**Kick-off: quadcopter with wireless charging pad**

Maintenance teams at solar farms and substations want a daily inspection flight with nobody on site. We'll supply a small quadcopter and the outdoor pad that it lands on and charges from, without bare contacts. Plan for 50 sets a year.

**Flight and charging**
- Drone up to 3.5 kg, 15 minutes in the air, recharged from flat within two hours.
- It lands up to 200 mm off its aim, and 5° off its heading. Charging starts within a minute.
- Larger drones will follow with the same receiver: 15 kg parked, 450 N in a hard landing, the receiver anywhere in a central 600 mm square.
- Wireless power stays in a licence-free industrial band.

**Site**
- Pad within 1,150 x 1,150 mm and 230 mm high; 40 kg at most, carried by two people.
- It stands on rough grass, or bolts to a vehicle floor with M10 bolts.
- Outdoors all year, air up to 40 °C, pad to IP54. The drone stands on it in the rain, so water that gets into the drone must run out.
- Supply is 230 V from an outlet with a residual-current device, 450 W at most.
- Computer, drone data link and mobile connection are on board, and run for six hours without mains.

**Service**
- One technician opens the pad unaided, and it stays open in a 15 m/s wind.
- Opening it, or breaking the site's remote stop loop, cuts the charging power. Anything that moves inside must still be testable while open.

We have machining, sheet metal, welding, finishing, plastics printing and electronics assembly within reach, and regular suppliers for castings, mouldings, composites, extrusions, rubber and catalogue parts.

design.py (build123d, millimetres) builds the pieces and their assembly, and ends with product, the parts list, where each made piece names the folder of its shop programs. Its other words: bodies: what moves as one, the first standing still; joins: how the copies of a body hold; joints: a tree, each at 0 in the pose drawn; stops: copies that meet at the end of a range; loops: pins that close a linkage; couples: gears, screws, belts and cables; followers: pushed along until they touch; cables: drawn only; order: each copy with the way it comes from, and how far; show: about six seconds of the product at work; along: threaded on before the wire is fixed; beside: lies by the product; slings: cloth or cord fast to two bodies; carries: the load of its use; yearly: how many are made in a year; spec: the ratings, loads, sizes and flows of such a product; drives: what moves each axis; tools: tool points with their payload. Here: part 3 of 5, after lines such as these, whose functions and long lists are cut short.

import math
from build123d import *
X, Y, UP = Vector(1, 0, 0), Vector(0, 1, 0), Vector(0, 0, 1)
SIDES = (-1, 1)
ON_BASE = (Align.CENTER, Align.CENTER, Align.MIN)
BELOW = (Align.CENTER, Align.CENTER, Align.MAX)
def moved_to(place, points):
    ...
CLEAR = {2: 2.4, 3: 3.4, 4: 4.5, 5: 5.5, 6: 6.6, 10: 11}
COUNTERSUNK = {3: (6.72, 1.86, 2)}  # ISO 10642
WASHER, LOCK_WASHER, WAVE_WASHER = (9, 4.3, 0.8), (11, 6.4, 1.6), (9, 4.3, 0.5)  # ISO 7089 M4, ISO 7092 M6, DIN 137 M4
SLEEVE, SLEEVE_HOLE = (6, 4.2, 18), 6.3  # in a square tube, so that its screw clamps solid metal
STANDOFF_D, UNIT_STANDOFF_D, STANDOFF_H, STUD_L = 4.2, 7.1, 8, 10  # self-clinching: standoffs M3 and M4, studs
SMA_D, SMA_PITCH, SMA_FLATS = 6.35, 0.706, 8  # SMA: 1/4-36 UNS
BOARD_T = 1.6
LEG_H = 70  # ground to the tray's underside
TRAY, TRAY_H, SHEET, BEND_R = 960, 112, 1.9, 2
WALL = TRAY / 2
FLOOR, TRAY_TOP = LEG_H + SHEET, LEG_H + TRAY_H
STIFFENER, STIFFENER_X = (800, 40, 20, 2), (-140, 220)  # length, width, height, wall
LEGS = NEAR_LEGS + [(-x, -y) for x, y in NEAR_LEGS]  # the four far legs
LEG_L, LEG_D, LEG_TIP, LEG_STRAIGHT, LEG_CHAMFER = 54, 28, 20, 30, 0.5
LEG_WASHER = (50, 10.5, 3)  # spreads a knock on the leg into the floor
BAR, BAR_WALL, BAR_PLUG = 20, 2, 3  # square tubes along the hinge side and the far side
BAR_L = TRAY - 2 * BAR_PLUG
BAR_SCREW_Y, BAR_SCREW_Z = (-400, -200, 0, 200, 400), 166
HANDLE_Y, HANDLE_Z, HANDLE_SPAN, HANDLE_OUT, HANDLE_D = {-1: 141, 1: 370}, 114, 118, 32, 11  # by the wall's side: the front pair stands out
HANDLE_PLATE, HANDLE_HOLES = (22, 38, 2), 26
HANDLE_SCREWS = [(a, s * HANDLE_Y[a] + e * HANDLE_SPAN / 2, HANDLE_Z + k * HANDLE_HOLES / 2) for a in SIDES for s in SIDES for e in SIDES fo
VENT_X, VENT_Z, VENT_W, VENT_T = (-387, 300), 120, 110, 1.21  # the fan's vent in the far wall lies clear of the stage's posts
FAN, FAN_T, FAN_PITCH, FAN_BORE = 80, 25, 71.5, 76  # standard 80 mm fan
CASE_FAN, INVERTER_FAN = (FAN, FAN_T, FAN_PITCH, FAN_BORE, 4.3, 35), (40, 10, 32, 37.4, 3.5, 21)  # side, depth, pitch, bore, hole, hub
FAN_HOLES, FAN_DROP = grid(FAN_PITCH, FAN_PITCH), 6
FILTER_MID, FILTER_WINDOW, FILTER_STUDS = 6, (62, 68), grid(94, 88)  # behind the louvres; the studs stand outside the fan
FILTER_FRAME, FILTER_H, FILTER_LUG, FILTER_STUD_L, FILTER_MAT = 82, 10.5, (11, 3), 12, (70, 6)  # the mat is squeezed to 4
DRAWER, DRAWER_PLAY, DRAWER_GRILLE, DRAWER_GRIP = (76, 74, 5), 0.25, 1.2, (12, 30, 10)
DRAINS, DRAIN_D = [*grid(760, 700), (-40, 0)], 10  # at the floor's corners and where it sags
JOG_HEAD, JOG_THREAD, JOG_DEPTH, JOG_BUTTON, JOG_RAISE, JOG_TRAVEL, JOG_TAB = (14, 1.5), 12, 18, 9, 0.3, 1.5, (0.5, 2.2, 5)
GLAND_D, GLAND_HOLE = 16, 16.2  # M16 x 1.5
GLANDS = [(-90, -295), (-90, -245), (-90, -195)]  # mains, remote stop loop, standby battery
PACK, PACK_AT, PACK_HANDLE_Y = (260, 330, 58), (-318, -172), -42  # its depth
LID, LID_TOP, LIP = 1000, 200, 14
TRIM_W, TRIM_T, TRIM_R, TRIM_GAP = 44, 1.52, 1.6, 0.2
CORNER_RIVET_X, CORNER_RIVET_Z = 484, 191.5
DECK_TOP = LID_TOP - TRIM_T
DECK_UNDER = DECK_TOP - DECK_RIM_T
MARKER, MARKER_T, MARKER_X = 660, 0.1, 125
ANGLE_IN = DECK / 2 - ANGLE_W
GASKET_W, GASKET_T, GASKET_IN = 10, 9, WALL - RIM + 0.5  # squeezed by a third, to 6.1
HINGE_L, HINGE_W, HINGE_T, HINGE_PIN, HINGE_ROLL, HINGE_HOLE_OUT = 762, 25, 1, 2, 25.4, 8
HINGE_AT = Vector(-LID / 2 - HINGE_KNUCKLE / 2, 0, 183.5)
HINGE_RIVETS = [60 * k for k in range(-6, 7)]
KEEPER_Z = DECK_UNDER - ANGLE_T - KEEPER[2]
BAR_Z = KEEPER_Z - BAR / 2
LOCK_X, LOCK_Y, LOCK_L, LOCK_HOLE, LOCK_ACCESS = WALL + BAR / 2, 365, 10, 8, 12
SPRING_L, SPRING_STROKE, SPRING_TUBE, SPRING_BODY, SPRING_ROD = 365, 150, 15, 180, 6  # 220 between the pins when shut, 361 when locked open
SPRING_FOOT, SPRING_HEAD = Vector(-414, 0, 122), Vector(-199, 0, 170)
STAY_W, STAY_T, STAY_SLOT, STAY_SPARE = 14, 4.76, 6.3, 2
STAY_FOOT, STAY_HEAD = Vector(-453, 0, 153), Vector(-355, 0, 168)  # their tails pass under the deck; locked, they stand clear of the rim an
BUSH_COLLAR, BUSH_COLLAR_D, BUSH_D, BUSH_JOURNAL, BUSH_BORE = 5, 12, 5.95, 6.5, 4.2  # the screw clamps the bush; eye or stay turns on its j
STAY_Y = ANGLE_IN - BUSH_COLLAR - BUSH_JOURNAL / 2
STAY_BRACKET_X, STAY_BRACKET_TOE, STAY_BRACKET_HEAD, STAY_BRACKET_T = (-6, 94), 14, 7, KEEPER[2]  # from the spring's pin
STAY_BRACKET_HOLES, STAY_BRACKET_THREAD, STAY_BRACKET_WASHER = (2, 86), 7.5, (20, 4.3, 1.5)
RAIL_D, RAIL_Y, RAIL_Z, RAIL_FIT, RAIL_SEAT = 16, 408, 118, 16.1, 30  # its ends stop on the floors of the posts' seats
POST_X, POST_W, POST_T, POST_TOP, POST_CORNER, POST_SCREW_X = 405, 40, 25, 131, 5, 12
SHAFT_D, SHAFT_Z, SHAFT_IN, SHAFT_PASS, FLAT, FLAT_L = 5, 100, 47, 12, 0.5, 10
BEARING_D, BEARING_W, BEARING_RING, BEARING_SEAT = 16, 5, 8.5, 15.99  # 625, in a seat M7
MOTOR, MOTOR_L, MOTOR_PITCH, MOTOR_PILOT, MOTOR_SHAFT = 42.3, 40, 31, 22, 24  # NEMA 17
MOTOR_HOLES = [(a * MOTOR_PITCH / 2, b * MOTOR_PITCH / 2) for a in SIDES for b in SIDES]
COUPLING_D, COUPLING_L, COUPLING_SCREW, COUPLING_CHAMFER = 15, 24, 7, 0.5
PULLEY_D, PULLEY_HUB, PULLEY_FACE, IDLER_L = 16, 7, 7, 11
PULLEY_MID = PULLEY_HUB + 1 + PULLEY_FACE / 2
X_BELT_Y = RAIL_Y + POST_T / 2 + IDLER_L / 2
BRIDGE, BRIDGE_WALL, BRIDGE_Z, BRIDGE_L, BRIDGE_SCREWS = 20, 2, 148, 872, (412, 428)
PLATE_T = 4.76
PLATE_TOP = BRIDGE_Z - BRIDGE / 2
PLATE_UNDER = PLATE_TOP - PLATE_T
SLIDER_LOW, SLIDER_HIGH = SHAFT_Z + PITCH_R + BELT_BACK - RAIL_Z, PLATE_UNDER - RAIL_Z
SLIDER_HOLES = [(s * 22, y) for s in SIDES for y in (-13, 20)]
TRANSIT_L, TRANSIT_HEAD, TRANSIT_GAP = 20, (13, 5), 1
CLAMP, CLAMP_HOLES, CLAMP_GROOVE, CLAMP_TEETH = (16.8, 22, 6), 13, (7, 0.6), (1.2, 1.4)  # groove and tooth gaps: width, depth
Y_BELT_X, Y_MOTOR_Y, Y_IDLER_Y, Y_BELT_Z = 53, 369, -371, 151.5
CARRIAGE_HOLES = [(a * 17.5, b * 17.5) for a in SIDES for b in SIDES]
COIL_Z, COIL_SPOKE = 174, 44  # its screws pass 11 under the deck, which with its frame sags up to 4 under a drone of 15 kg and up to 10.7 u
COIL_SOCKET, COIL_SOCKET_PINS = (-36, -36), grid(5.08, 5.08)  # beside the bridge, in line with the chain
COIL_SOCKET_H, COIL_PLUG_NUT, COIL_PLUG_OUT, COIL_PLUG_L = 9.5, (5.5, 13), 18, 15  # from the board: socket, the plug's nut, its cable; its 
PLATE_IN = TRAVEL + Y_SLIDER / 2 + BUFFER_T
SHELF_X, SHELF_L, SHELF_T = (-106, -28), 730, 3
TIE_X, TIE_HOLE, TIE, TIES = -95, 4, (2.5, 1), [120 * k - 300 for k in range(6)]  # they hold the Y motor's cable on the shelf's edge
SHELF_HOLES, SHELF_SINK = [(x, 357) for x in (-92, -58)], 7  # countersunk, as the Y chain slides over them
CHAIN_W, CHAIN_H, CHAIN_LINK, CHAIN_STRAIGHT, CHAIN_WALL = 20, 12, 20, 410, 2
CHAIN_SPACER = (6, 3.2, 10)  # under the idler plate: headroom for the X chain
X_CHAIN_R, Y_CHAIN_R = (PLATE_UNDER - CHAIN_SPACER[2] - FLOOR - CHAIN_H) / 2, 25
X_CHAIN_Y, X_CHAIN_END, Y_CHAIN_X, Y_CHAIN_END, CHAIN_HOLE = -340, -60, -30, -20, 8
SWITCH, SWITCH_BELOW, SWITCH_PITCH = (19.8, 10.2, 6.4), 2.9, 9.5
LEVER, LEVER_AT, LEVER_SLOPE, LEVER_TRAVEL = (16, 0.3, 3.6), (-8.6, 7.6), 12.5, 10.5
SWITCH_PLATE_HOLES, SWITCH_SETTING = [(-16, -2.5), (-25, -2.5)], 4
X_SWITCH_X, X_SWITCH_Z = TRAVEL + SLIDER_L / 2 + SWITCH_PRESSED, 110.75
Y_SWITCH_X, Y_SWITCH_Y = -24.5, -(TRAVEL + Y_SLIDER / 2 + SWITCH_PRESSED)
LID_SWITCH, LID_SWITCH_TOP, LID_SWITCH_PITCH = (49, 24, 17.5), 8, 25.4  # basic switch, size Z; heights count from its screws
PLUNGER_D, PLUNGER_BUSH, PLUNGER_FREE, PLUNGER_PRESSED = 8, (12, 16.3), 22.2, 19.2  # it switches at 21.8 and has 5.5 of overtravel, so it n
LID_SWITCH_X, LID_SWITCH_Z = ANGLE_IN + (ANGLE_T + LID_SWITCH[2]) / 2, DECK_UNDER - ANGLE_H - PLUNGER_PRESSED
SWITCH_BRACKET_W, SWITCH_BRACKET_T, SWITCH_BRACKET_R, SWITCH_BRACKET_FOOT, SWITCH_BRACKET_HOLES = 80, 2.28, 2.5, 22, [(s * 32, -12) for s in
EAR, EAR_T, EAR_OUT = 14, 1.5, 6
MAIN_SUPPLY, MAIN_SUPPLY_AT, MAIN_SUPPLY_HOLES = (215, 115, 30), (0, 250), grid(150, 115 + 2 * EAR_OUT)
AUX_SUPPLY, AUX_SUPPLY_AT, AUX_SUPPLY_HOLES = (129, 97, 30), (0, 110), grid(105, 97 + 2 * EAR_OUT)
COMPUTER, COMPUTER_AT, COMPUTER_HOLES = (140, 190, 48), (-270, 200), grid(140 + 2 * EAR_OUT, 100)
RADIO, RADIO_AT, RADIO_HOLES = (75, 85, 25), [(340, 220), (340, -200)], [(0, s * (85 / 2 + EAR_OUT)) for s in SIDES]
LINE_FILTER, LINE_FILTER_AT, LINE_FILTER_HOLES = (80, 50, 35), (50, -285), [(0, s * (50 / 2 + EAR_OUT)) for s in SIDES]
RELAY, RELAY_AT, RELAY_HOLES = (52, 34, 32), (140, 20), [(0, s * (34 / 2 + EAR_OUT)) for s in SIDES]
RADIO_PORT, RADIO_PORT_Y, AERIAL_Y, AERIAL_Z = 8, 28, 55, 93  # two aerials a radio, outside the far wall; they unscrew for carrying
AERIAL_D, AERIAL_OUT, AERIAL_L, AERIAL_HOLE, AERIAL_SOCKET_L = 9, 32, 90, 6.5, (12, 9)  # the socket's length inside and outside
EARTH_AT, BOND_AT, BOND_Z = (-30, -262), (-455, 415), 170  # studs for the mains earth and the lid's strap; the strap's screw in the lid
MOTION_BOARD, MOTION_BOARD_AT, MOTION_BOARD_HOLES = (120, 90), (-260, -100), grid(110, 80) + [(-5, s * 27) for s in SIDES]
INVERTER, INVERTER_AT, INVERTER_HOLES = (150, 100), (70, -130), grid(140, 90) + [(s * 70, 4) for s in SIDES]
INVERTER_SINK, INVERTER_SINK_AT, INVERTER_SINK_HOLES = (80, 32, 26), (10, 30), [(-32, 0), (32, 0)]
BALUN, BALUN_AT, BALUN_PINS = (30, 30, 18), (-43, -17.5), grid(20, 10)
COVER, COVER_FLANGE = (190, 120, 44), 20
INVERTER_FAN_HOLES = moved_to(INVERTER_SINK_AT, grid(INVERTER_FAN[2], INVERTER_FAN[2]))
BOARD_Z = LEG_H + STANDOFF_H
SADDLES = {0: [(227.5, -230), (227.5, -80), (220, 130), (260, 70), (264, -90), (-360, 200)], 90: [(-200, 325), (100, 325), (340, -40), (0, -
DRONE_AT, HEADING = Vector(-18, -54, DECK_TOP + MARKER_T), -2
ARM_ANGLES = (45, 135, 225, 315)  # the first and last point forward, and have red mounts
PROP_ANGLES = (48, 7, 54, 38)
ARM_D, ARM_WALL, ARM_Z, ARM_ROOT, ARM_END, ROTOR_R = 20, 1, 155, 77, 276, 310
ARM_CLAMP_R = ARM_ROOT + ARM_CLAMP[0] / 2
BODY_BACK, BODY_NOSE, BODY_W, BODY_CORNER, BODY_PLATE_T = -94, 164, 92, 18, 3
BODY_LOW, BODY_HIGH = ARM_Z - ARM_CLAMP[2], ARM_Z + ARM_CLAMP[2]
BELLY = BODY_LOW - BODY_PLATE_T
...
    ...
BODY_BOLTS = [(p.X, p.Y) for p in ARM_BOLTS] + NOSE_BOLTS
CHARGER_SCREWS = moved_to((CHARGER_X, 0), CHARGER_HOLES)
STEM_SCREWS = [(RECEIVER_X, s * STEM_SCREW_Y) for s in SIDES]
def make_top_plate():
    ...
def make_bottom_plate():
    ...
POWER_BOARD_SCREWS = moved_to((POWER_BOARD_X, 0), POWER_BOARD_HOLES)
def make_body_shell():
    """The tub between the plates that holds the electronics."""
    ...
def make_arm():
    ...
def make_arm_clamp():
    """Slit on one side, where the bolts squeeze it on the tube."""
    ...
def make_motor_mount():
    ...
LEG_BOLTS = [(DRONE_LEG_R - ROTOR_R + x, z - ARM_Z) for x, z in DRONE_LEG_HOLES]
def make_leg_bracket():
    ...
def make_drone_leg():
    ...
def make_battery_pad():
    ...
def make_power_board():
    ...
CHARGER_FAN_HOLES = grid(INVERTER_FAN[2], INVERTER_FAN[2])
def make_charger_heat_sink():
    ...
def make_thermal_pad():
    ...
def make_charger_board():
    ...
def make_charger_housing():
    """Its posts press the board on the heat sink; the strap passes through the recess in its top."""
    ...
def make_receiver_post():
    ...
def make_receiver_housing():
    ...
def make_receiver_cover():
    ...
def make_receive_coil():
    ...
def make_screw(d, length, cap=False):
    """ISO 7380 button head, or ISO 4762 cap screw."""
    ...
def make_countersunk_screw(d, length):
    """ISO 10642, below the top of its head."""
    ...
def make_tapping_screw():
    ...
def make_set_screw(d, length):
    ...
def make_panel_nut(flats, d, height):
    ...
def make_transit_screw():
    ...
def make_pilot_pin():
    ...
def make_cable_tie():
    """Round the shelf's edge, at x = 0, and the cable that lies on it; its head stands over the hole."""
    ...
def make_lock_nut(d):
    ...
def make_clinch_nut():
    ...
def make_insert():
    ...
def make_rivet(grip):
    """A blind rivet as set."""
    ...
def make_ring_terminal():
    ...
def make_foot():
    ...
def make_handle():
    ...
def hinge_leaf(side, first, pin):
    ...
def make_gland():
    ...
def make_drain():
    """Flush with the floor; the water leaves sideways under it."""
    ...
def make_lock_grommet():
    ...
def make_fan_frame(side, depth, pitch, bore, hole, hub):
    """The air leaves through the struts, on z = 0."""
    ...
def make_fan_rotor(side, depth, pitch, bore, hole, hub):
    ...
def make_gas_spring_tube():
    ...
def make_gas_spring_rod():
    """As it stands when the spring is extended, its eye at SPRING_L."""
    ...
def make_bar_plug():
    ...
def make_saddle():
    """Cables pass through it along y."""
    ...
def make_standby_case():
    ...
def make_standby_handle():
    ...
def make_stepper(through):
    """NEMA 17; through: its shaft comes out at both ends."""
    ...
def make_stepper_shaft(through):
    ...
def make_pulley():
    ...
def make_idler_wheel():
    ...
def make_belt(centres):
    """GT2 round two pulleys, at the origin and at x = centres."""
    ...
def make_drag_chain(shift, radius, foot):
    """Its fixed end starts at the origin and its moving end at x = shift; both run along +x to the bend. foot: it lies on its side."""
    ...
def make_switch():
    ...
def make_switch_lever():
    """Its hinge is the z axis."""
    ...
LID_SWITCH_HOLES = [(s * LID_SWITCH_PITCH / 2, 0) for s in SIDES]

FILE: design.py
def make_lid_switch():
    length, height, thick = LID_SWITCH
    with BuildPart() as case:
        with Locations((0, LID_SWITCH_TOP - height / 2)):
            Box(length, height, thick, align=ON_BASE)
        with Locations(*[at((x, LID_SWITCH_TOP - height, thick / 2), -Y) for x in (-18, 0, 18)]):
            Cylinder(3.5, 3, align=ON_BASE)  # terminals
        with Locations(at((0, PLUNGER_BUSH[1], thick / 2), Y)):
            Cylinder(PLUNGER_BUSH[0] / 2, PLUNGER_BUSH[1], align=BELOW)
            Hole(PLUNGER_D / 2 + 0.05, 10)
        with Locations(*LID_SWITCH_HOLES):
            Hole(2.15)
    return case.part


def make_plunger():
    with BuildPart() as plunger:
        Cylinder(PLUNGER_D / 2, 10, align=BELOW)
        fillet(plunger.edges().sort_by(Axis.Z)[-1], 2)
    return plunger.part


def make_jog_switch():
    """Its head lies on the wall, z = 0."""
    with BuildPart() as switch:
        Cylinder(JOG_HEAD[0] / 2, JOG_HEAD[1], align=ON_BASE)
        chamfer(switch.edges().sort_by(Axis.Z)[-1], 0.8)
        Cylinder(JOG_THREAD / 2, JOG_THREAD, align=BELOW)
        Cylinder(JOG_THREAD / 2 - 1, JOG_DEPTH, align=BELOW)
        with Locations(*[(s * 2.5, 0, -JOG_DEPTH) for s in SIDES]):
            Box(*JOG_TAB, align=BELOW)
            with Locations(at((0, 0, 2 - JOG_TAB[2]), X)):
                Cylinder(0.6, 1, mode=Mode.SUBTRACT)
        with Locations((0, 0, JOG_HEAD[1])):
            Hole(JOG_BUTTON / 2 + 0.1, 2.6 + JOG_TRAVEL)
    return switch.part


def make_jog_button():
    with BuildPart() as button:
        with Locations((0, 0, JOG_HEAD[1] + JOG_RAISE)):
            Cylinder(JOG_BUTTON / 2, 2.5 + JOG_RAISE, align=BELOW)
        fillet(button.edges().sort_by(Axis.Z)[-1], 0.25)
    return button.part


def make_aerial_socket():
    """SMA bulkhead socket: its flange and seal lie on the wall's inside, z = 0."""
    inside, outside = AERIAL_SOCKET_L
    with BuildPart() as socket:
        with BuildSketch():
            RegularPolygon(SMA_FLATS / 2 + 1.5, 6, major_radius=False)
        extrude(amount=-2.5)
        Cylinder(2, inside, align=BELOW)
        Cylinder(SMA_D / 2, SHEET + outside, align=ON_BASE)
    return socket.part


AERIAL_NUT_H, AERIAL_GAP = 2, 4  # the aerial starts so far from the wall


def make_aerial():
    """A whip on an elbow; it stands along +x."""
    elbow = AERIAL_OUT - AERIAL_GAP
    with BuildPart() as aerial:
        Cylinder(AERIAL_D / 2 + 0.5, elbow + AERIAL_D / 2 + 0.5, align=ON_BASE)
        with Locations(at((0, 0, elbow), X)):
            Cone(AERIAL_D / 2, AERIAL_D / 2 - 1, AERIAL_L, align=ON_BASE)
        Hole(SMA_D / 2, AERIAL_SOCKET_L[1] - AERIAL_GAP + 1)
    return aerial.part


def make_coil_socket():
    """SMA socket on five pins."""
    with BuildPart() as socket:
        Box(SMA_D, SMA_D, 1.6, align=ON_BASE)
        Cylinder(SMA_D / 2 - 0.5, COIL_PLUG_NUT[0] - 1.5, align=ON_BASE)
        with Locations((0, 0, COIL_SOCKET_H)):
            Cylinder(SMA_D / 2, COIL_SOCKET_H - COIL_PLUG_NUT[0] + 1.5, align=BELOW)
        with Locations((0, 0), *COIL_SOCKET_PINS):
            Cylinder(0.6, BOARD_T + 1.5, align=BELOW)
    return socket.part


def make_coil_plug():
    """Right-angle SMA plug, on its socket's origin; the cable leaves along +x."""
    start, end = COIL_PLUG_NUT
    with BuildPart() as plug:
        with BuildSketch(Plane.XY.offset(start)):
            RegularPolygon(SMA_FLATS / 2, 6, major_radius=False)
        extrude(amount=end - start)
        with Locations((0, 0, end)):
            Box(7, 7, COIL_PLUG_OUT + 3.5 - end, align=ON_BASE)
        with Locations(at((0, 0, COIL_PLUG_OUT), X)):
            Cylinder(2.6, COIL_PLUG_L, align=ON_BASE)
        Hole(SMA_D / 2, COIL_SOCKET_H + 1)
    return plug.part


def make_balun():
    with BuildPart() as balun:
        add(flat_plate(*BALUN, 2))
        with Locations(*BALUN_PINS):
            Cylinder(0.7, BOARD_T + 1.5, align=BELOW)
    return balun.part


def unit_case(size, holes):
    with BuildPart() as case:
        add(flat_plate(*size, 2))
        with Locations(*holes):
            add(flat_plate(EAR, EAR, EAR_T, 1, [(0, 0)], CLEAR[4]))
    return case.part


def make_power_supply(size, holes):
    length, width, height = size
    with BuildPart() as supply:
        add(unit_case(size, holes))
        with Locations((length / 2, 0, height - 1.5)):
            Box(2 * 12, width - 4, height - 19.5, align=BELOW, mode=Mode.SUBTRACT)  # the terminals, under their cover
        with Locations((length / 2 - 6, 0, 18)):
            with GridLocations(0, 9.5, 1, 7):
                Cylinder(3, 2, align=ON_BASE)
        with Locations((-10, 0, height)):
            with GridLocations(12, 0, int(length / 18), 1):
                Box(4, width - 30, 2, mode=Mode.SUBTRACT)  # vents
    return supply.part


def make_computer():
    length, width, height = COMPUTER
    with BuildPart() as computer:
        add(unit_case(COMPUTER, COMPUTER_HOLES))
        with Locations((0, 0, height)):
            with GridLocations(10, 0, 13, 1):
                Box(6, width, 20, mode=Mode.SUBTRACT)  # cooling fins
        with Locations((0, -width / 2, 16)):
            with GridLocations(24, 0, 5, 1):
                Box(16, 4, 14)  # sockets
    return computer.part


def make_radio():
    with BuildPart() as radio:
        add(unit_case(RADIO, RADIO_HOLES))
        with Locations(*[at((RADIO[0] / 2, s * RADIO_PORT_Y, AERIAL_Z - BOARD_Z), X) for s in SIDES]):
            Cylinder(SMA_FLATS / 2, RADIO_PORT, align=ON_BASE)  # the plugs of the aerials' leads
        with Locations((-RADIO[0] / 2, 0, 12)):
            Box(4, 16, 14)
    return radio.part


def make_tabbed_unit(size, holes):
    """Mains filter or relay; its tabs at both ends are drawn with their insulated receptacles on."""
    with BuildPart() as unit:
        add(unit_case(size, holes))
        with Locations(*[(s * size[0] / 2, y, 14) for s in SIDES for y in (-10, 0, 10)]):
            Box(16, 9, 6)
    return unit.part


def make_rotor_base():
    with BuildPart() as base:
        with BuildSketch():
            Circle(ROTOR_D / 2 - 0.5)
            with PolarLocations(ROTOR_D / 2, 4, 45):
                Circle(5.5, mode=Mode.SUBTRACT)
        extrude(amount=4.5)
        Cylinder(5.5, ROTOR_H - 6, align=ON_BASE)  # bearing tube
        with Locations(*ROTOR_HOLES):
            Hole(1.5)
        Hole(2.03)
    return base.part


def make_rotor_windings():
    with BuildPart() as stator:
        add(ring(ROTOR_STATOR, 11, ROTOR_H - 13))
        with PolarLocations(ROTOR_STATOR * 0.42, 12):
            Box(ROTOR_STATOR * 0.3, 1.2, 2 * ROTOR_H, mode=Mode.SUBTRACT)
    return stator.part


def make_rotor_bell():
    r, bore = ROTOR_D / 2, ROTOR_STATOR / 2 + 0.25
    with BuildPart() as bell:
        with BuildSketch(Plane.XZ):
            Polygon((0, 0.5), (2, 0.5), (2, ROTOR_H - 5.9), (bore, ROTOR_H - 5.9), (bore, 5), (r, 5), (r, ROTOR_H - 6), (r - 3, ROTOR_H - 3),
                    (9, ROTOR_H - 2), (9, ROTOR_H), (2, ROTOR_H), (2, ROTOR_H + 4), (0, ROTOR_H + 4), align=None)
        revolve(axis=Axis.Z)
        with Locations((0, 0, ROTOR_H)):
            with PolarLocations(11.8, 6, 30):
                Hole(2.2, 7)  # air windows
            with PolarLocations(PROP_SCREW_R, 2):
                Hole(1.5, 4)
    return bell.part


def make_propeller(hand):
    """hand 1 lifts when it turns anticlockwise."""
    with BuildPart() as blade:
        for radius, chord, angle, thick in BLADE:
            lean = math.radians(angle)
            with BuildSketch(Plane((radius, 0, PROP_HUB_T / 2 + radius / 60), (0, math.cos(lean), hand * math.sin(lean)), X)):
                with BuildLine():
                    Spline((-chord / 2, 0), (-chord / 4, 0.6 * thick), (chord / 4, 0.6 * thick), (chord / 2, 0))
                    Spline((chord / 2, 0), (chord / 4, -0.3 * thick), (-chord / 4, -0.3 * thick), (-chord / 2, 0))
                make_face()
        loft()
    with BuildPart() as propeller:
        Cylinder(PROP_HUB / 2 + 1, PROP_HUB_T, align=ON_BASE)
        with PolarLocations(0, 2):
            add(blade.part)
        Hole(2.03)
        with PolarLocations(PROP_SCREW_R, 2):
            Hole(1.6)
    return propeller.part


def battery_block(length):
    with BuildPart() as block:
        Box(length, BATTERY[1], BATTERY[2], align=(Align.MIN, Align.CENTER, Align.MIN))
        fillet(block.edges().filter_by(Axis.X), 4)
    return block.part


def make_battery():
    return battery_block(BATTERY[0] - BATTERY_CAP)


def make_battery_cap():
    """The taped end, where the leads come out."""
    with BuildPart() as cap:
        add(battery_block(BATTERY_CAP))
        fillet(cap.faces().sort_by(Axis.X)[0].edges(), 3)
    return cap.part


def pack_connector(length):
    with BuildPart() as half:
        Box(*PACK_PLUG, length, align=ON_BASE)
        chamfer(half.edges().filter_by(Axis.Z).group_by(Axis.X)[0], 2)  # its key
    return half.part


def make_strap():
    height = BATTERY_Z + BATTERY[2] - BELLY
    with BuildPart() as strap:
        with BuildSketch(Plane.YZ) as loop:
            with Locations((0, height / 2)):
                Rectangle(BODY_W, height)
            fillet(loop.vertices().group_by(Axis.Y)[-1], 4.5)
            inside = loop.sketch_local
            offset(amount=STRAP_T)
            add(inside, mode=Mode.SUBTRACT)
        extrude(amount=STRAP_W / 2, both=True)
        with Locations((0, -BODY_W / 2 - STRAP_T, height - STRAP_LAP[0])):
            Box(STRAP_W, STRAP_T, STRAP_LAP[1], align=(Align.CENTER, Align.MAX, Align.MAX))
    return strap.part


def make_module(size, corner):
    with BuildPart() as module:
        add(flat_plate(*size, corner))
        chamfer(module.faces().sort_by(Axis.Z)[-1].edges(), corner / 3)
    return module.part


def make_camera():
    with BuildPart() as camera:
        add(flat_plate(CAMERA, CAMERA, 12, 2))
        Cylinder(LENS_D / 2, 6, align=BELOW)
    return camera.part


# ---------------------------------------------------------------- Places

def under_floor(points):
    return [at((x, y, LEG_H), -UP) for x, y in points]


def level(points, z, way=UP):
    return [at((x, y, z), way, X) for x, y in points]


def on(places, *more):
    """Each of more, taken from each of places."""
    return [place * Location(m) if isinstance(m, tuple) else place * m for place in places for m in more]


VENT_INSIDE = on(VENTS, at((0, FILTER_MID, -SHEET), -UP, X))
DRAWERS = on(VENT_INSIDE, (0, 0, DRAWER_PLAY))
VENT_STUDS = [at((x, y, VENT_T), -UP) for x, y in VENT_STUD_HOLES]
FAN_PLACE = VENT_INSIDE[1] * Location((0, FAN_DROP, FILTER_H))
INVERTER_FAN_PLACE = Location((*INVERTER_AT, FLOOR + COVER[2])) * Location(INVERTER_SINK_AT)
BAR_SCREWS = [at((s * (WALL + BAR), y, BAR_SCREW_Z), X * s) for s in SIDES for y in BAR_SCREW_Y]
LOCKS = [at((LOCK_X, s * LOCK_Y, KEEPER_Z - BAR_WALL), -UP) for s in SIDES]
BOND = at((-ANGLE_IN, BOND_AT[1], BOND_Z), X, UP)
INVERTER_SINK_PLACE = Location((*INVERTER_AT, BOARD_Z + BOARD_T)) * Location(INVERTER_SINK_AT)
HINGE = at((-LID / 2, 0, HINGE_AT.Z), -X, UP)
STAY_PINS = [at(pin + Y * s * ANGLE_IN, Y * -s) for pin in (SPRING_FOOT, STAY_FOOT, SPRING_HEAD, STAY_HEAD) for s in SIDES]
SPRING_WAY, STAY_WAY = (SPRING_FOOT - SPRING_HEAD).normalized(), (STAY_HEAD - STAY_FOOT).normalized()
POSTS = {a: [Location((a * POST_X, s * RAIL_Y, FLOOR)) * turned(90 + 90 * a) for s in SIDES] for a in SIDES}
X_MOTOR = at((-POST_X, MOTOR_L / 2, SHAFT_Z), Y, UP)
COUPLINGS = [at((-POST_X, s * (SHAFT_IN - 1.5), SHAFT_Z), Y, UP) for s in SIDES]
X_PULLEYS = [at((-POST_X, s * (X_BELT_Y + PULLEY_MID), SHAFT_Z), Y * -s, UP * -s) for s in SIDES]
X_IDLERS = [at((POST_X, s * X_BELT_Y, SHAFT_Z), Y * s, X) for s in SIDES]
BEARINGS = [at((-POST_X, s * (RAIL_Y + POST_T / 2 - BEARING_W), SHAFT_Z), Y * s) for s in SIDES]
SLIDERS = [Location((BRIDGE_X, s * RAIL_Y, RAIL_Z)) * turned(90 - 90 * s) for s in SIDES]
CARRIAGE = Location((BRIDGE_X, CARRIAGE_Y, BRIDGE_Z))
Y_MOTOR = Location((BRIDGE_X + Y_BELT_X, Y_MOTOR_Y, PLATE_UNDER)) * turned(-90)
Y_PULLEY = Y_MOTOR * Location((0, 0, Y_BELT_Z - PULLEY_MID - PLATE_UNDER))
Y_IDLER = Location((BRIDGE_X + Y_BELT_X, Y_IDLER_Y, Y_BELT_Z))
CLAMPS = on(SLIDERS, at((0, X_BELT_Y - RAIL_Y, SLIDER_LOW), -UP, X)) + [CARRIAGE * at((BELT_FACE, 0, Y_BELT_Z - BRIDGE_Z), X, Y)]
SWITCH_PLATES = [at((-X_SWITCH_X, POST_T / 2 - RAIL_Y, X_SWITCH_Z), Y, UP), Location((BRIDGE_X + Y_SWITCH_X, Y_SWITCH_Y, PLATE_TOP))]
SWITCHES = on(SWITCH_PLATES, (0, 0, PLATE_T))
LEVERS = on(SWITCHES, Location((*LEVER_AT, SWITCH[2] / 2)) * turned(LEVER_SLOPE))
LID_SWITCH_PLACE = at((LID_SWITCH_X, 0, LID_SWITCH_Z), -X, -Y)
PLUNGER = LID_SWITCH_PLACE * at((0, PLUNGER_PRESSED, LID_SWITCH[2] / 2), Y)
TRANSIT = SLIDERS[0] * at((0, -RAIL_D / 2 - TRANSIT_GAP - TRANSIT_L, 0), -Y)
COIL_PORT = CARRIAGE * at((*COIL_SOCKET, COIL_Z - BRIDGE_Z), -UP, Y)
STAYS = [at(STAY_FOOT + Y * (s * STAY_Y - STAY_T / 2), Y, STAY_WAY) for s in SIDES]
X_CHAIN = at((X_CHAIN_END, X_CHAIN_Y, FLOOR + CHAIN_H / 2), -Y, X)
Y_CHAIN = at((BRIDGE_X + Y_CHAIN_SCREW[0], Y_CHAIN_END, PLATE_TOP + SHELF_T + 0.5 + CHAIN_W / 2), -UP, Y)
DRONE = Location(DRONE_AT, (0, 0, HEADING))
ARMS = [DRONE * turned(a) * Location((0, 0, ARM_Z)) for a in ARM_ANGLES]
MOUNTS = on(ARMS, (ROTOR_R, 0, 0))
ROTORS = on(MOUNTS, (0, 0, MOUNT_PLATE_Z[1]))
BELLS = [rotor * turned(p - a) for rotor, a, p in zip(ROTORS, ARM_ANGLES, PROP_ANGLES)]
RECEIVER = DRONE * Location((RECEIVER_X, 0, RECEIVER_Z + RECEIVER_COVER_T))
CHARGER_PLACE = DRONE * Location((CHARGER_X, 0, CHARGER_Z))

CHARGER_FAN_PLACE = CHARGER_PLACE * at((0, 0, -CHARGER_FAN_Z), -UP, X)
SHELL_TOP = BODY_LOW + SHELL_FLOOR
PACK_PLUGS = [DRONE * at((PACK_PLUG_X, s * PACK_PLUG_Y, PACK_PLUG_Z), X, Y) for s in SIDES]
BATTERIES = [DRONE * Location((BATTERY_X - BATTERY[0] / 2, s * (BODY_W - BATTERY[1] - 1) / 2, BATTERY_Z)) for s in SIDES]


def each(places, piece):
    return [place * piece for place in places]


if __name__ == "__main__":
    m3x8, m3x10, m3_nut, m4_nut, m5_nut = make_screw(3, 8), make_screw(3, 10), make_lock_nut(3), make_lock_nut(4), make_lock_nut(5)
    insert, tapping_screw = make_insert(), make_tapping_screw()
    assembly = Compound(children=[
        Location((0, 0, LEG_H)) * make_tray(),  # Tray-1
        *each([Location((x, 0, LEG_H - STIFFENER[2])) * turned(90) for x in STIFFENER_X], make_stiffener()),  # Stiffener
        *each(level(LEGS, LEG_H - LEG_L), make_leg()),  # Leg
        *each(level(LEGS, 0), make_foot()),  # Foot
        *each(level(LEGS, FLOOR), ring(*LEG_WASHER)),  # Leg washer
        *each(level(LEGS, FLOOR + LEG_WASHER[2]), make_screw(10, 20)),  # Leg screw
        Location((-WALL - BAR / 2, 0, BAR_Z)) * make_hinge_bar(),  # Hinge bar-1
        Location((WALL + BAR / 2, 0, BAR_Z)) * make_lock_bar(),  # Lock bar-1
        *each([at((-LOCK_X, s * BAR_L / 2, BAR_Z), Y * s, X) for s in SIDES], make_bar_plug()),  # Hinge bar plug
        *each([at((LOCK_X, s * BAR_L / 2, BAR_Z), Y * s, X) for s in SIDES], make_bar_plug()),  # Lock bar plug
        *each(on(BAR_SCREWS, (0, 0, -SLEEVE[2])), ring(*SLEEVE)),  # Bar sleeve
        *each(BAR_SCREWS, make_screw(4, 25)),  # Bar screw
        *each([at((s * (WALL - SHEET), y, BAR_SCREW_Z), X * -s) for s in SIDES for y in BAR_SCREW_Y], make_clinch_nut()),  # Bar nut
        *each(LOCKS, ring(*LOCK_WASHER)),  # Lock washer
        *each(on(LOCKS, (0, 0, LOCK_WASHER[2])), make_screw(6, LOCK_L, cap=True)),  # Lock screw
        *each(on(LOCKS, (0, 0, BAR - BAR_WALL)), make_lock_grommet()),  # Lock grommet
        *each(CORNER_SCREWS, make_screw(4, 8)),  # Corner screw
        *each(on(CORNER_SCREWS, at((0, 0, -SHEET), -UP)), m4_nut),  # Corner nut
        *each([at((a * WALL, s * HANDLE_Y[a], HANDLE_Z), X * a, Y) for a in SIDES for s in SIDES], make_handle()),  # Handle
        *each([at((a * (WALL + HANDLE_PLATE[2]), y, z), X * a) for a, y, z in HANDLE_SCREWS], make_screw(5, 12)),  # Handle screw
        *each([at((a * (WALL - SHEET), y, z), X * -a) for a, y, z in HANDLE_SCREWS], m5_nut),  # Handle nut
        *each(VENTS, make_vent_plate()),  # Vent plate
        *each(on(VENTS[:1], *VENT_STUDS), ring(4, 0, FILTER_STUD_L)),  # Intake stud
        *each(on(VENTS[1:], *VENT_STUDS), ring(4, 0, FILTER_STUD_L)),  # Fan stud
        *each(on(DRAWERS, (0, 0, DRAWER[2] - DRAWER_GRILLE - FILTER_MAT[1])), make_filter_mat()),  # Filter mat
        *each(DRAWERS, make_filter_drawer()),  # Filter drawer
        *each(VENT_INSIDE, make_filter_frame()),  # Filter frame
        FAN_PLACE * make_fan_frame(*CASE_FAN),  # Fan frame-1
        FAN_PLACE * make_fan_rotor(*CASE_FAN),  # Fan rotor-1
        *each(on([FAN_PLACE], *level(FAN_HOLES, 0)), insert),  # Fan insert
        *each(on([FAN_PLACE], *level(FAN_HOLES, FAN_T)), make_screw(3, 30)),  # Fan screw
        *each(on(VENT_INSIDE[:1], *level(FILTER_STUDS, FILTER_LUG[1])), m4_nut),  # Intake nut
        *each(on(VENT_INSIDE[1:], *level(FILTER_STUDS, FILTER_LUG[1])), m4_nut),  # Fan nut
        *each(under_floor(GLANDS), make_gland()),  # Gland
        *each(level(GLANDS, FLOOR), make_panel_nut(22, GLAND_D, 5)),  # Gland nut
        *each(level(DRAINS, LEG_H), make_drain()),  # Drain
        JOG * make_jog_switch(),  # Jog switch-1
        JOG * make_jog_button(),  # Jog button-1
        JOG * at((0, 0, -SHEET), -UP) * make_panel_nut(14, JOG_THREAD, 3),  # Jog switch nut-1
        *each(on(AERIALS, (0, 0, -SHEET)), make_aerial_socket()),  # Aerial socket
        *each(AERIALS, make_panel_nut(SMA_FLATS, SMA_D, AERIAL_NUT_H)),  # Aerial nut
        *each(on(AERIALS, (0, 0, AERIAL_GAP)), make_aerial()),  # Aerial
        *each([turned(a) * Location((GASKET_W / 2, GASKET_IN + GASKET_W / 2, TRAY_TOP)) for a in (0, 90, 180, 270)], make_gasket()),  # Gasket
        Location(PACK_AT) * make_standby_case(),  # Standby battery-1
        Location((PACK_AT[0] - PACK[0] / 2 - 12, PACK_AT[1] + PACK_HANDLE_Y, PACK[2] / 2)) * make_standby_handle(),  # Standby battery handle-1

        Location((*MAIN_SUPPLY_AT, BOARD_Z)) * make_power_supply(MAIN_SUPPLY, MAIN_SUPPLY_HOLES),  # Main supply-1
        Location((*AUX_SUPPLY_AT, BOARD_Z)) * make_power_supply(AUX_SUPPLY, AUX_SUPPLY_HOLES),  # Auxiliary supply-1
        Location((*COMPUTER_AT, BOARD_Z)) * make_computer(),  # Computer-1
        Location((*RADIO_AT[0], BOARD_Z)) * make_radio(),  # Data radio-1
        Location((*RADIO_AT[1], BOARD_Z)) * make_radio(),  # Cellular router-1
        Location((*LINE_FILTER_AT, BOARD_Z)) * make_tabbed_unit(LINE_FILTER, LINE_FILTER_HOLES),  # Mains filter-1
        Location((*RELAY_AT, BOARD_Z)) * make_tabbed_unit(RELAY, RELAY_HOLES),  # Stop relay-1
        *each(level(UNIT_SCREWS, LEG_H), ring(UNIT_STANDOFF_D, 4, STANDOFF_H)),  # Unit standoff
        *each(level(UNIT_SCREWS, BOARD_Z + EAR_T), make_screw(4, 6)),  # Unit screw
        *each(level([EARTH_AT, BOND_AT], LEG_H), ring(4, 0, STUD_L)),  # Earth stud
        *each([Location((*EARTH_AT, FLOOR)), Location((*BOND_AT, FLOOR)) * turned(90), BOND], make_ring_terminal()),  # Earth terminal
        *each(level([EARTH_AT, BOND_AT], FLOOR + 0.8), m4_nut),  # Earth nut
        BOND * Location((0, 0, 0.8)) * make_screw(4, 6),  # Lid earth screw-1
        *each([Location((x, y, FLOOR)) * turned(a) for a, points in SADDLES.items() for x, y in points], make_saddle()),  # Cable saddle
        *each(level(STANDOFFS, LEG_H), ring(STANDOFF_D, 3, STANDOFF_H)),  # Standoff
        Location((*MOTION_BOARD_AT, BOARD_Z)) * make_motion_board(),  # Motion board-1
        Location((*INVERTER_AT, BOARD_Z)) * make_inverter_board(),  # Inverter board-1
        Location((*INVERTER_AT, BOARD_Z + BOARD_T)) * Location(BALUN_AT) * make_balun(),  # Balun-1
        INVERTER_SINK_PLACE * make_inverter_pad(),  # Inverter pad-1
        INVERTER_SINK_PLACE * Location((0, 0, THERMAL_PAD_T)) * make_inverter_heat_sink(),  # Inverter heat sink-1
        *each(level(moved_to(INVERTER_AT, moved_to(INVERTER_SINK_AT, INVERTER_SINK_HOLES)), BOARD_Z, -UP), m3x8),  # Heat sink screw
        *each(level(STANDOFFS, BOARD_Z + BOARD_T), make_screw(3, 6)),  # Board screw
        Location((*INVERTER_AT, FLOOR)) * make_inverter_cover(),  # Inverter cover-1
        INVERTER_FAN_PLACE * make_fan_frame(*INVERTER_FAN),  # Inverter fan frame-1
        INVERTER_FAN_PLACE * make_fan_rotor(*INVERTER_FAN),  # Inverter fan rotor-1
        *each(level(moved_to(INVERTER_AT, INVERTER_FAN_HOLES), FLOOR + COVER[2] + INVERTER_FAN[1]), make_screw(3, 16)),  # Inverter fan screw
        *each(level(moved_to(INVERTER_AT, INVERTER_FAN_HOLES), FLOOR + COVER[2] - SHEET, -UP), m3_nut),  # Inverter fan nut
        Location((LID_SWITCH_X, 0, FLOOR)) * turned(-90) * make_switch_bracket(),  # Switch bracket-1
        Location((-POST_X, MOTOR_L / 2, FLOOR)) * make_motor_bracket(),  # Motor bracket-1
        *each(level(BRACKET_STUDS, LEG_H), ring(4, 0, STUD_L)),  # Bracket stud
        *each([Location((x, y, FLOOR + (SWITCH_BRACKET_T if (x, y) in SWITCH_BRACKET_STUDS else SHEET))) for x, y in BRACKET_STUDS], m4_nut),  # Bracket nut
        *each([at((SPRING_FOOT.X, s * ANGLE_IN + (s > 0) * STAY_BRACKET_T, FLOOR), -Y, X) for s in SIDES], make_stay_bracket()),  # Stay bracket
        *each(under_floor(STAY_BRACKET_SCREWS), ring(*STAY_BRACKET_WASHER)),  # Stay bracket washer
        *each(level(STAY_BRACKET_SCREWS, LEG_H - STAY_BRACKET_WASHER[2], -UP) + STAY_TAIL_SCREWS, make_screw(4, 10)),  # Stay bracket screw
        *each(STAY_PINS, make_stay_bush()),  # Stay bush
        *each(on(STAY_PINS, (0, 0, BUSH_COLLAR + BUSH_JOURNAL)), ring(*WAVE_WASHER)),  # Stay washer
        *each(on(STAY_PINS, (0, 0, BUSH_COLLAR + BUSH_JOURNAL + WAVE_WASHER[2])), make_screw(4, 16)),  # Stay screw
        STAYS[0] * make_locking_stay(),  # Locking stay-1
        STAYS[1] * make_stay(),  # Stay-1
        *each([at(SPRING_HEAD + Y * s * STAY_Y, Y, SPRING_WAY) for s in SIDES], make_gas_spring_tube()),  # Gas spring tube
        *each([at(SPRING_FOOT - SPRING_WAY * SPRING_L + Y * s * STAY_Y, Y, SPRING_WAY) for s in SIDES], make_gas_spring_rod()),  # Gas spring rod

        *each([at((0, s * RAIL_Y, RAIL_Z), X) for s in SIDES], make_rail()),  # Rail
        *each(POSTS[-1], make_drive_post()),  # Drive post
        *each(POSTS[1], make_idler_post()),  # Idler post
        *each(level(PILOTS, LEG_H), make_pilot_pin()),  # Pilot pin
        *each(under_floor(POST_SCREWS), make_screw(5, 12)),  # Post screw
        *each(on(POSTS[-1] + POSTS[1], (0, 0, POST_RAIL + RAIL_D / 2 + 5)), make_set_screw(5, 5)),  # Rail set screw
        *each([at((a * (POST_X - POST_W / 2), s * RAIL_Y, RAIL_Z), X * -a) for a in SIDES for s in SIDES], make_rail_buffer()),  # Rail buffer
        X_MOTOR * turned(180) * make_stepper(True),  # X motor-1
        X_MOTOR * make_stepper_shaft(True),  # X motor shaft-1
        *each(on([X_MOTOR], *level(MOTOR_HOLES, SHEET)), make_screw(3, 5)),  # X motor screw
        *each(COUPLINGS, make_coupling()),  # Coupling
        *each(on(COUPLINGS, *[at((0, SHAFT_D / 2 - FLAT + 5, s * COUPLING_SCREW), Y) for s in SIDES]), make_set_screw(4, 5)),  # Coupling set screw
        *each([at((-POST_X, s * SHAFT_IN, SHAFT_Z), Y * s, UP * s) for s in SIDES], make_cross_shaft()),  # Cross shaft
        *each(BEARINGS, ring(BEARING_D, BEARING_RING + 0.1, BEARING_W)),  # Bearing outer ring
        *each(BEARINGS, ring(BEARING_RING, SHAFT_D, BEARING_W)),  # Bearing inner ring
        *each([*X_PULLEYS, Y_PULLEY], make_pulley()),  # Pulley
        *each(on([*X_PULLEYS, Y_PULLEY], *[at(way * (SHAFT_D / 2 - flat + 5) + UP * PULLEY_HUB / 2, way) for way, flat in ((X, 0), (Y, FLAT))]), make_set_screw(3, 5)),  # Pulley set screw
        *each([*X_IDLERS, Y_IDLER], make_idler_wheel()),  # Idler wheel
        *each(on([*X_IDLERS, Y_IDLER], (0, 0, -IDLER_L / 2)), ring(8, 5.05, IDLER_L)),  # Idler hub
        *each(on(X_IDLERS, at((0, 0, -IDLER_L / 2 - POST_T), -UP)), make_screw(5, 45)),  # X idler screw
        *each([*on(X_IDLERS, (0, 0, IDLER_L / 2)), at((BRIDGE_X + Y_BELT_X, Y_IDLER_Y, PLATE_UNDER), -UP)], m5_nut),  # Idler nut
        *each([at((-POST_X, s * X_BELT_Y, SHAFT_Z), Y, X) for s in SIDES], make_belt(2 * POST_X)),  # X belt
        SLIDERS[0] * make_guide_slider(),  # Guide slider-1
        TRANSIT * make_transit_screw(),  # Transit screw-1
        SLIDERS[1] * make_floating_slider(),  # Floating slider-1
        *each(CLAMPS, make_belt_clamp()),  # Belt clamp
        *each(on(CLAMPS, *[(0, s * CLAMP_HOLES / 2, CLAMP[2]) for s in SIDES]), make_screw(3, 12)),  # Belt clamp screw
        Location((BRIDGE_X, -RAIL_Y, PLATE_UNDER)) * make_idler_plate(),  # Idler plate-1
        Location((BRIDGE_X, RAIL_Y, PLATE_UNDER)) * make_motor_plate(),  # Motor plate-1
        *each(on(SLIDERS, *level(SLIDER_HOLES, SLIDER_HIGH + PLATE_T)), make_screw(4, 16)),  # Slider screw
        Location((BRIDGE_X, 0, BRIDGE_Z)) * make_bridge_tube(),  # Bridge tube-1
        *each([Location((BRIDGE_X, s * y, PLATE_TOP + BRIDGE_WALL)) for s in SIDES for y in BRIDGE_SCREWS], ring(*SLEEVE)),  # Bridge sleeve
        *each([Location((BRIDGE_X, s * y, PLATE_TOP + BRIDGE)) for s in SIDES for y in BRIDGE_SCREWS], ring(*WASHER)),  # Bridge washer
        *each([Location((BRIDGE_X, s * y, PLATE_TOP + BRIDGE + WASHER[2])) for s in SIDES for y in BRIDGE_SCREWS], make_screw(4, 25)),  # Bridge screw
        *each([at((BRIDGE_X, s * PLATE_IN, BRIDGE_Z), Y * -s, X) for s in SIDES], make_bridge_buffer()),  # Bridge buffer
        Y_MOTOR * make_stepper(False),  # Y motor-1
        Y_MOTOR * make_stepper_shaft(False),  # Y motor shaft-1
        *each(on([Y_MOTOR], *level(MOTOR_HOLES, PLATE_T)), m3x8),  # Y motor screw
        Location((BRIDGE_X + Y_BELT_X, Y_IDLER_Y, PLATE_TOP)) * ring(10, 5.2, Y_BELT_Z - IDLER_L / 2 - PLATE_TOP),  # Idler spacer-1
        Y_IDLER * Location((0, 0, IDLER_L / 2)) * make_screw(5, 30),  # Y idler screw-1
        Y_IDLER * turned(90) * make_belt(Y_MOTOR_Y - Y_IDLER_Y),  # Y belt-1
        Location((BRIDGE_X + SHELF_MID, 0, PLATE_TOP)) * make_chain_shelf(),  # Chain shelf-1
        *each(level(moved_to((BRIDGE_X, 0), SHELF_SCREWS), PLATE_TOP + SHELF_T - (SHELF_SINK - COUNTERSUNK[3][0]) / 2), make_countersunk_screw(3, 8)),  # Shelf screw
        *each([Location((BRIDGE_X + SHELF_X[0], y, PLATE_TOP)) for y in TIES], make_cable_tie()),  # Cable tie
        CARRIAGE * make_carriage_slider(),  # Carriage slider-1
        CARRIAGE * make_carriage(),  # Carriage-1
        *each(on([CARRIAGE], *CARRIAGE_CLAMP, CARRIAGE_CHAIN), insert),  # Carriage insert
        at((BRIDGE_X, CARRIAGE_Y, COIL_Z + BOARD_T), -UP, X) * make_transmit_coil(),  # Transmit coil-1
        COIL_PORT * make_coil_socket(),  # Coil socket-1
        COIL_PORT * make_coil_plug(),  # Coil plug-1
        *each(on([CARRIAGE], *level(CARRIAGE_HOLES, COIL_Z + BOARD_T - BRIDGE_Z)), make_screw(4, 30)),  # Coil screw
        X_CHAIN * make_drag_chain(BRIDGE_X, X_CHAIN_R, False),  # X drag chain-1
        Y_CHAIN * make_drag_chain(CARRIAGE_Y, Y_CHAIN_R, True),  # Y drag chain-1
        Location((*X_CHAIN_SCREW, LEG_H)) * ring(3, 0, STUD_L),  # Chain stud-1
        at((BRIDGE_X + Y_CHAIN_SCREW[0], Y_CHAIN_SCREW[1], PLATE_TOP), -UP) * m3x10,  # Chain bolt-1
        *each([Location((*X_CHAIN_SCREW, FLOOR + CHAIN_WALL)), Location((BRIDGE_X + Y_CHAIN_SCREW[0], Y_CHAIN_SCREW[1], PLATE_TOP + SHELF_T + CHAIN_WALL))], m3_nut),  # Chain nut
        at((BRIDGE_X + X_CHAIN_SCREW[0], X_CHAIN_Y, PLATE_UNDER), -UP) * ring(*CHAIN_SPACER),  # Chain spacer-1
        at((BRIDGE_X + X_CHAIN_SCREW[0], X_CHAIN_Y, PLATE_UNDER - CHAIN_SPACER[2] - CHAIN_WALL), -UP) * make_screw(3, 16),  # Chain spacer screw-1
        CARRIAGE * CARRIAGE_CHAIN * Location((0, 0, CHAIN_WALL)) * make_screw(3, 6),  # Chain screw-1
        *each(SWITCH_PLATES, make_switch_plate()),  # Switch plate
        *each(on(SWITCH_PLATES, *level(SWITCH_PLATE_HOLES, PLATE_T)), m3x10),  # Switch plate screw
        *each(SWITCHES, make_switch()),  # Switch
        *each(LEVERS, make_switch_lever()),  # Switch lever
        *each(on(SWITCHES, *level(SWITCH_HOLES, SWITCH[2])), make_screw(2, 10, cap=True)),  # Switch screw
        LID_SWITCH_PLACE * make_lid_switch(),  # Lid switch-1
        PLUNGER * make_plunger(),  # Lid switch plunger-1
        *each(on([LID_SWITCH_PLACE], *level(LID_SWITCH_HOLES, LID_SWITCH[2])), make_screw(4, 25)),  # Lid switch screw
        *each(on([LID_SWITCH_PLACE], *level(LID_SWITCH_HOLES, -SWITCH_BRACKET_T, -UP)), m4_nut),  # Lid switch nut

        Location((0, 0, DECK_UNDER)) * make_deck(),  # Deck-1
        Location((MARKER_X, 0, DECK_TOP)) * make_marker(),  # Marker-1
        *each([turned(a) * at((0, -ANGLE_IN, DECK_UNDER), -UP, X) for a in (0, 180)], make_side_angle()),  # Side angle
        *each([turned(a) * at((0, -ANGLE_IN, DECK_UNDER), -UP, X) for a in (90, 270)], make_end_angle()),  # End angle
        *each([Location((LOCK_X, s * LOCK_Y, KEEPER_Z)) for s in SIDES], make_keeper()),  # Keeper
        *each([turned(a) * Location((0, TRIM_T - LID / 2, LID_TOP)) for a in (0, 180)], make_side_trim()),  # Side trim
        turned(90) * Location((0, -LID / 2, LID_TOP)) * make_end_trim(),  # End trim-1
        turned(-90) * Location((0, -LID / 2, LID_TOP)) * make_hinge_trim(),  # Hinge trim-1
        *each(level(DECK_SCREWS, LID_TOP), make_screw(4, 12)),  # Trim screw
        *each([at((a * CORNER_RIVET_X, s * LID / 2, CORNER_RIVET_Z), Y * s) for s in SIDES for a in SIDES], make_rivet(2 * TRIM_T)),  # Corner rivet
        HINGE * hinge_leaf(-1, 1, True),  # Hinge fixed leaf-1
        HINGE * hinge_leaf(1, 0, False),  # Hinge moving leaf-1
        *each(on([HINGE], *[(-HINGE_HOLE_OUT, y, HINGE_T) for y in HINGE_RIVETS]), make_rivet(HINGE_T + BAR_WALL)),  # Bar rivet
        *each(on([HINGE], *[(HINGE_HOLE_OUT, y, HINGE_T) for y in HINGE_RIVETS]), make_rivet(HINGE_T + TRIM_T)),  # Lid rivet

        DRONE * Location((0, 0, BELLY)) * make_bottom_plate(),  # Bottom plate-1

        DRONE * Location((0, 0, BODY_HIGH)) * make_top_plate(),  # Top plate-1
        DRONE * Location((0, 0, BODY_LOW)) * make_body_shell(),  # Body shell-1
        *each(on(ARMS, (ARM_CLAMP_R, 0, 0)), make_arm_clamp()),  # Arm clamp
        *each(on([DRONE], *level(BODY_BOLTS, BODY_HIGH + BODY_PLATE_T)), make_screw(3, 40, cap=True)),  # Body bolt
        *each(on([DRONE], *level(BODY_BOLTS, BELLY, -UP)), m3_nut),  # Body nut
        *each(on(ARMS, (ARM_ROOT, 0, 0)), make_arm()),  # Arm
        *each(MOUNTS[::3], make_motor_mount()),  # Front motor mount
        *each(MOUNTS[1:3], make_motor_mount()),  # Rear motor mount
        *each(MOUNTS, make_leg_bracket()),  # Leg bracket
        *each(on(MOUNTS, *[(x, 0, -MOUNT_H / 2) for x in MOUNT_BOLTS]), insert),  # Leg bracket insert
        *each(on(MOUNTS, *[(x, 0, MOUNT_H / 2) for x in MOUNT_BOLTS]), make_screw(3, 35)),  # Mount bolt
        *each(on(ARMS, at((DRONE_LEG_R, DRONE_LEG_T / 2, -ARM_Z), -Y, X)), make_drone_leg()),  # Drone leg
        *each(on(MOUNTS, *[at((x, -LEG_BRACKET_W / 2, z), -Y) for x, z in LEG_BOLTS]), make_screw(3, 20)),  # Drone leg bolt
        *each(on(MOUNTS, *[at((x, LEG_BRACKET_W / 2, z), Y) for x, z in LEG_BOLTS]), m3_nut),  # Drone leg nut
        *each(ROTORS, make_rotor_base()),  # Rotor motor base
        *each(on(ROTORS, (0, 0, 6)), make_rotor_windings()),  # Rotor motor windings
        *each(BELLS, make_rotor_bell()),  # Rotor motor bell
        *each(on(MOUNTS, *level(ROTOR_HOLES, MOUNT_PLATE_Z[0], -UP)), m3x10),  # Rotor motor screw
        *each(on(BELLS[::2], (0, 0, ROTOR_H)), make_propeller(1)),  # Anticlockwise propeller
        *each(on(BELLS[1::2], (0, 0, ROTOR_H)), make_propeller(-1)),  # Clockwise propeller
        *each(on(BELLS, *[(s * PROP_SCREW_R, 0, ROTOR_H + PROP_HUB_T) for s in SIDES]), m3x8),  # Propeller screw
        DRONE * Location((POWER_BOARD_X, 0, BODY_LOW + POWER_BOARD_RISE)) * make_power_board(),  # Power board-1
        *each(on([DRONE], *level(POWER_BOARD_SCREWS, BODY_LOW + POWER_BOARD_RISE + BOARD_T)), tapping_screw),  # Power board screw
        *each(on([DRONE], *level(ESC_AT, SHELL_TOP)), make_module(ESC, 2)),  # Rotor controller
        DRONE * Location((AUTOPILOT_X, 0, SHELL_TOP)) * make_module(AUTOPILOT, 4),  # Flight controller-1
        DRONE * Location((CAMERA_X, 0, SHELL_TOP)) * make_camera(),  # Camera-1
        DRONE * Location((GNSS_X, 0, BODY_HIGH + BODY_PLATE_T)) * make_module(GNSS, 12),  # Satellite receiver-1
        DRONE * Location((BATTERY_X, 0, BODY_HIGH + BODY_PLATE_T)) * make_battery_pad(),  # Battery pad-1
        *each(on(BATTERIES, (BATTERY_CAP, 0, 0)), make_battery()),  # Battery
        *each(BATTERIES, make_battery_cap()),  # Battery end
        *each(on(BATTERIES, at((0, 0, 20), -X, UP)), flat_plate(24, 13, 5, 2)),  # Balance plug
        *each(PACK_PLUGS, pack_connector(PACK_SOCKET_L)),  # Pack socket
        *each(on(PACK_PLUGS, (0, 0, -PACK_PLUG_L)), pack_connector(PACK_PLUG_L)),  # Pack plug
        DRONE * Location((STRAP_X, 0, BELLY)) * make_strap(),  # Battery strap-1
        CHARGER_PLACE * make_charger_housing(),  # Charger housing-1
        CHARGER_PLACE * Location((0, 0, THERMAL_PAD_T)) * make_charger_board(),  # Charger board-1
        CHARGER_PLACE * make_thermal_pad(),  # Thermal pad-1
        CHARGER_PLACE * at((0, 0, 0), -UP, X) * make_charger_heat_sink(),  # Charger heat sink-1
        CHARGER_FAN_PLACE * make_fan_frame(*INVERTER_FAN),  # Charger fan frame-1
        CHARGER_FAN_PLACE * make_fan_rotor(*INVERTER_FAN),  # Charger fan rotor-1
        *each(on([CHARGER_FAN_PLACE], *level(CHARGER_FAN_HOLES, INVERTER_FAN[1])), make_screw(3, 20)),  # Charger fan screw
        *each(on([DRONE], *level(CHARGER_SCREWS, SHELL_TOP)), make_screw(3, 25)),  # Charger screw
        DRONE * Location((RECEIVER_X, 0, STEM_Z)) * make_receiver_post(),  # Receiver post-1
        *each(on([DRONE], *level(STEM_SCREWS, BELLY)), insert),  # Receiver post insert
        *each(on([DRONE], *level(STEM_SCREWS, SHELL_TOP)), m3x8),  # Receiver post screw
        RECEIVER * make_receiver_housing(),  # Receiver housing-1
        *each(on([RECEIVER], *[at((s * STEM_FOOT_SCREW, 0, RECEIVER_H - RECEIVER_WALL), -UP) for s in SIDES]), tapping_screw),  # Receiver housing screw
        RECEIVER * make_receive_coil(),  # Receive coil-1
        RECEIVER * Location((0, 0, -RECEIVER_COVER_T)) * make_receiver_cover(),  # Receiver cover-1
        *each(on([RECEIVER], *level(RECEIVER_SCREWS, 2.5 - RECEIVER_COVER_T, -UP)), tapping_screw),  # Receiver cover screw
    ])


# ---------------------------------------------------------------- Cables

def lay(d, finish, *stretches):
    """A cable through stretches (body, corner points); each corner is rounded."""
    corners = [(body, Vector(p)) for body, points in stretches for p in points]
    through = []
    for k, ((body, a), (next_body, b)) in enumerate(zip(corners, corners[1:])):
        way, cut = (b - a).normalized(), min(3.4 * d, (b - a).length * 0.49)
        ends = (body, a + way * cut * (k > 0)), (next_body, b - way * cut * (k < len(corners) - 2))
        through += [[name, [round(v, 2) for v in p], [round(v, 3) for v in way]] for name, p in ends]
    return {"d": d, "finish": finish, "through": through}


def shifted(origin, *points):
    return [Vector(origin) + Vector(*p) for p in points]
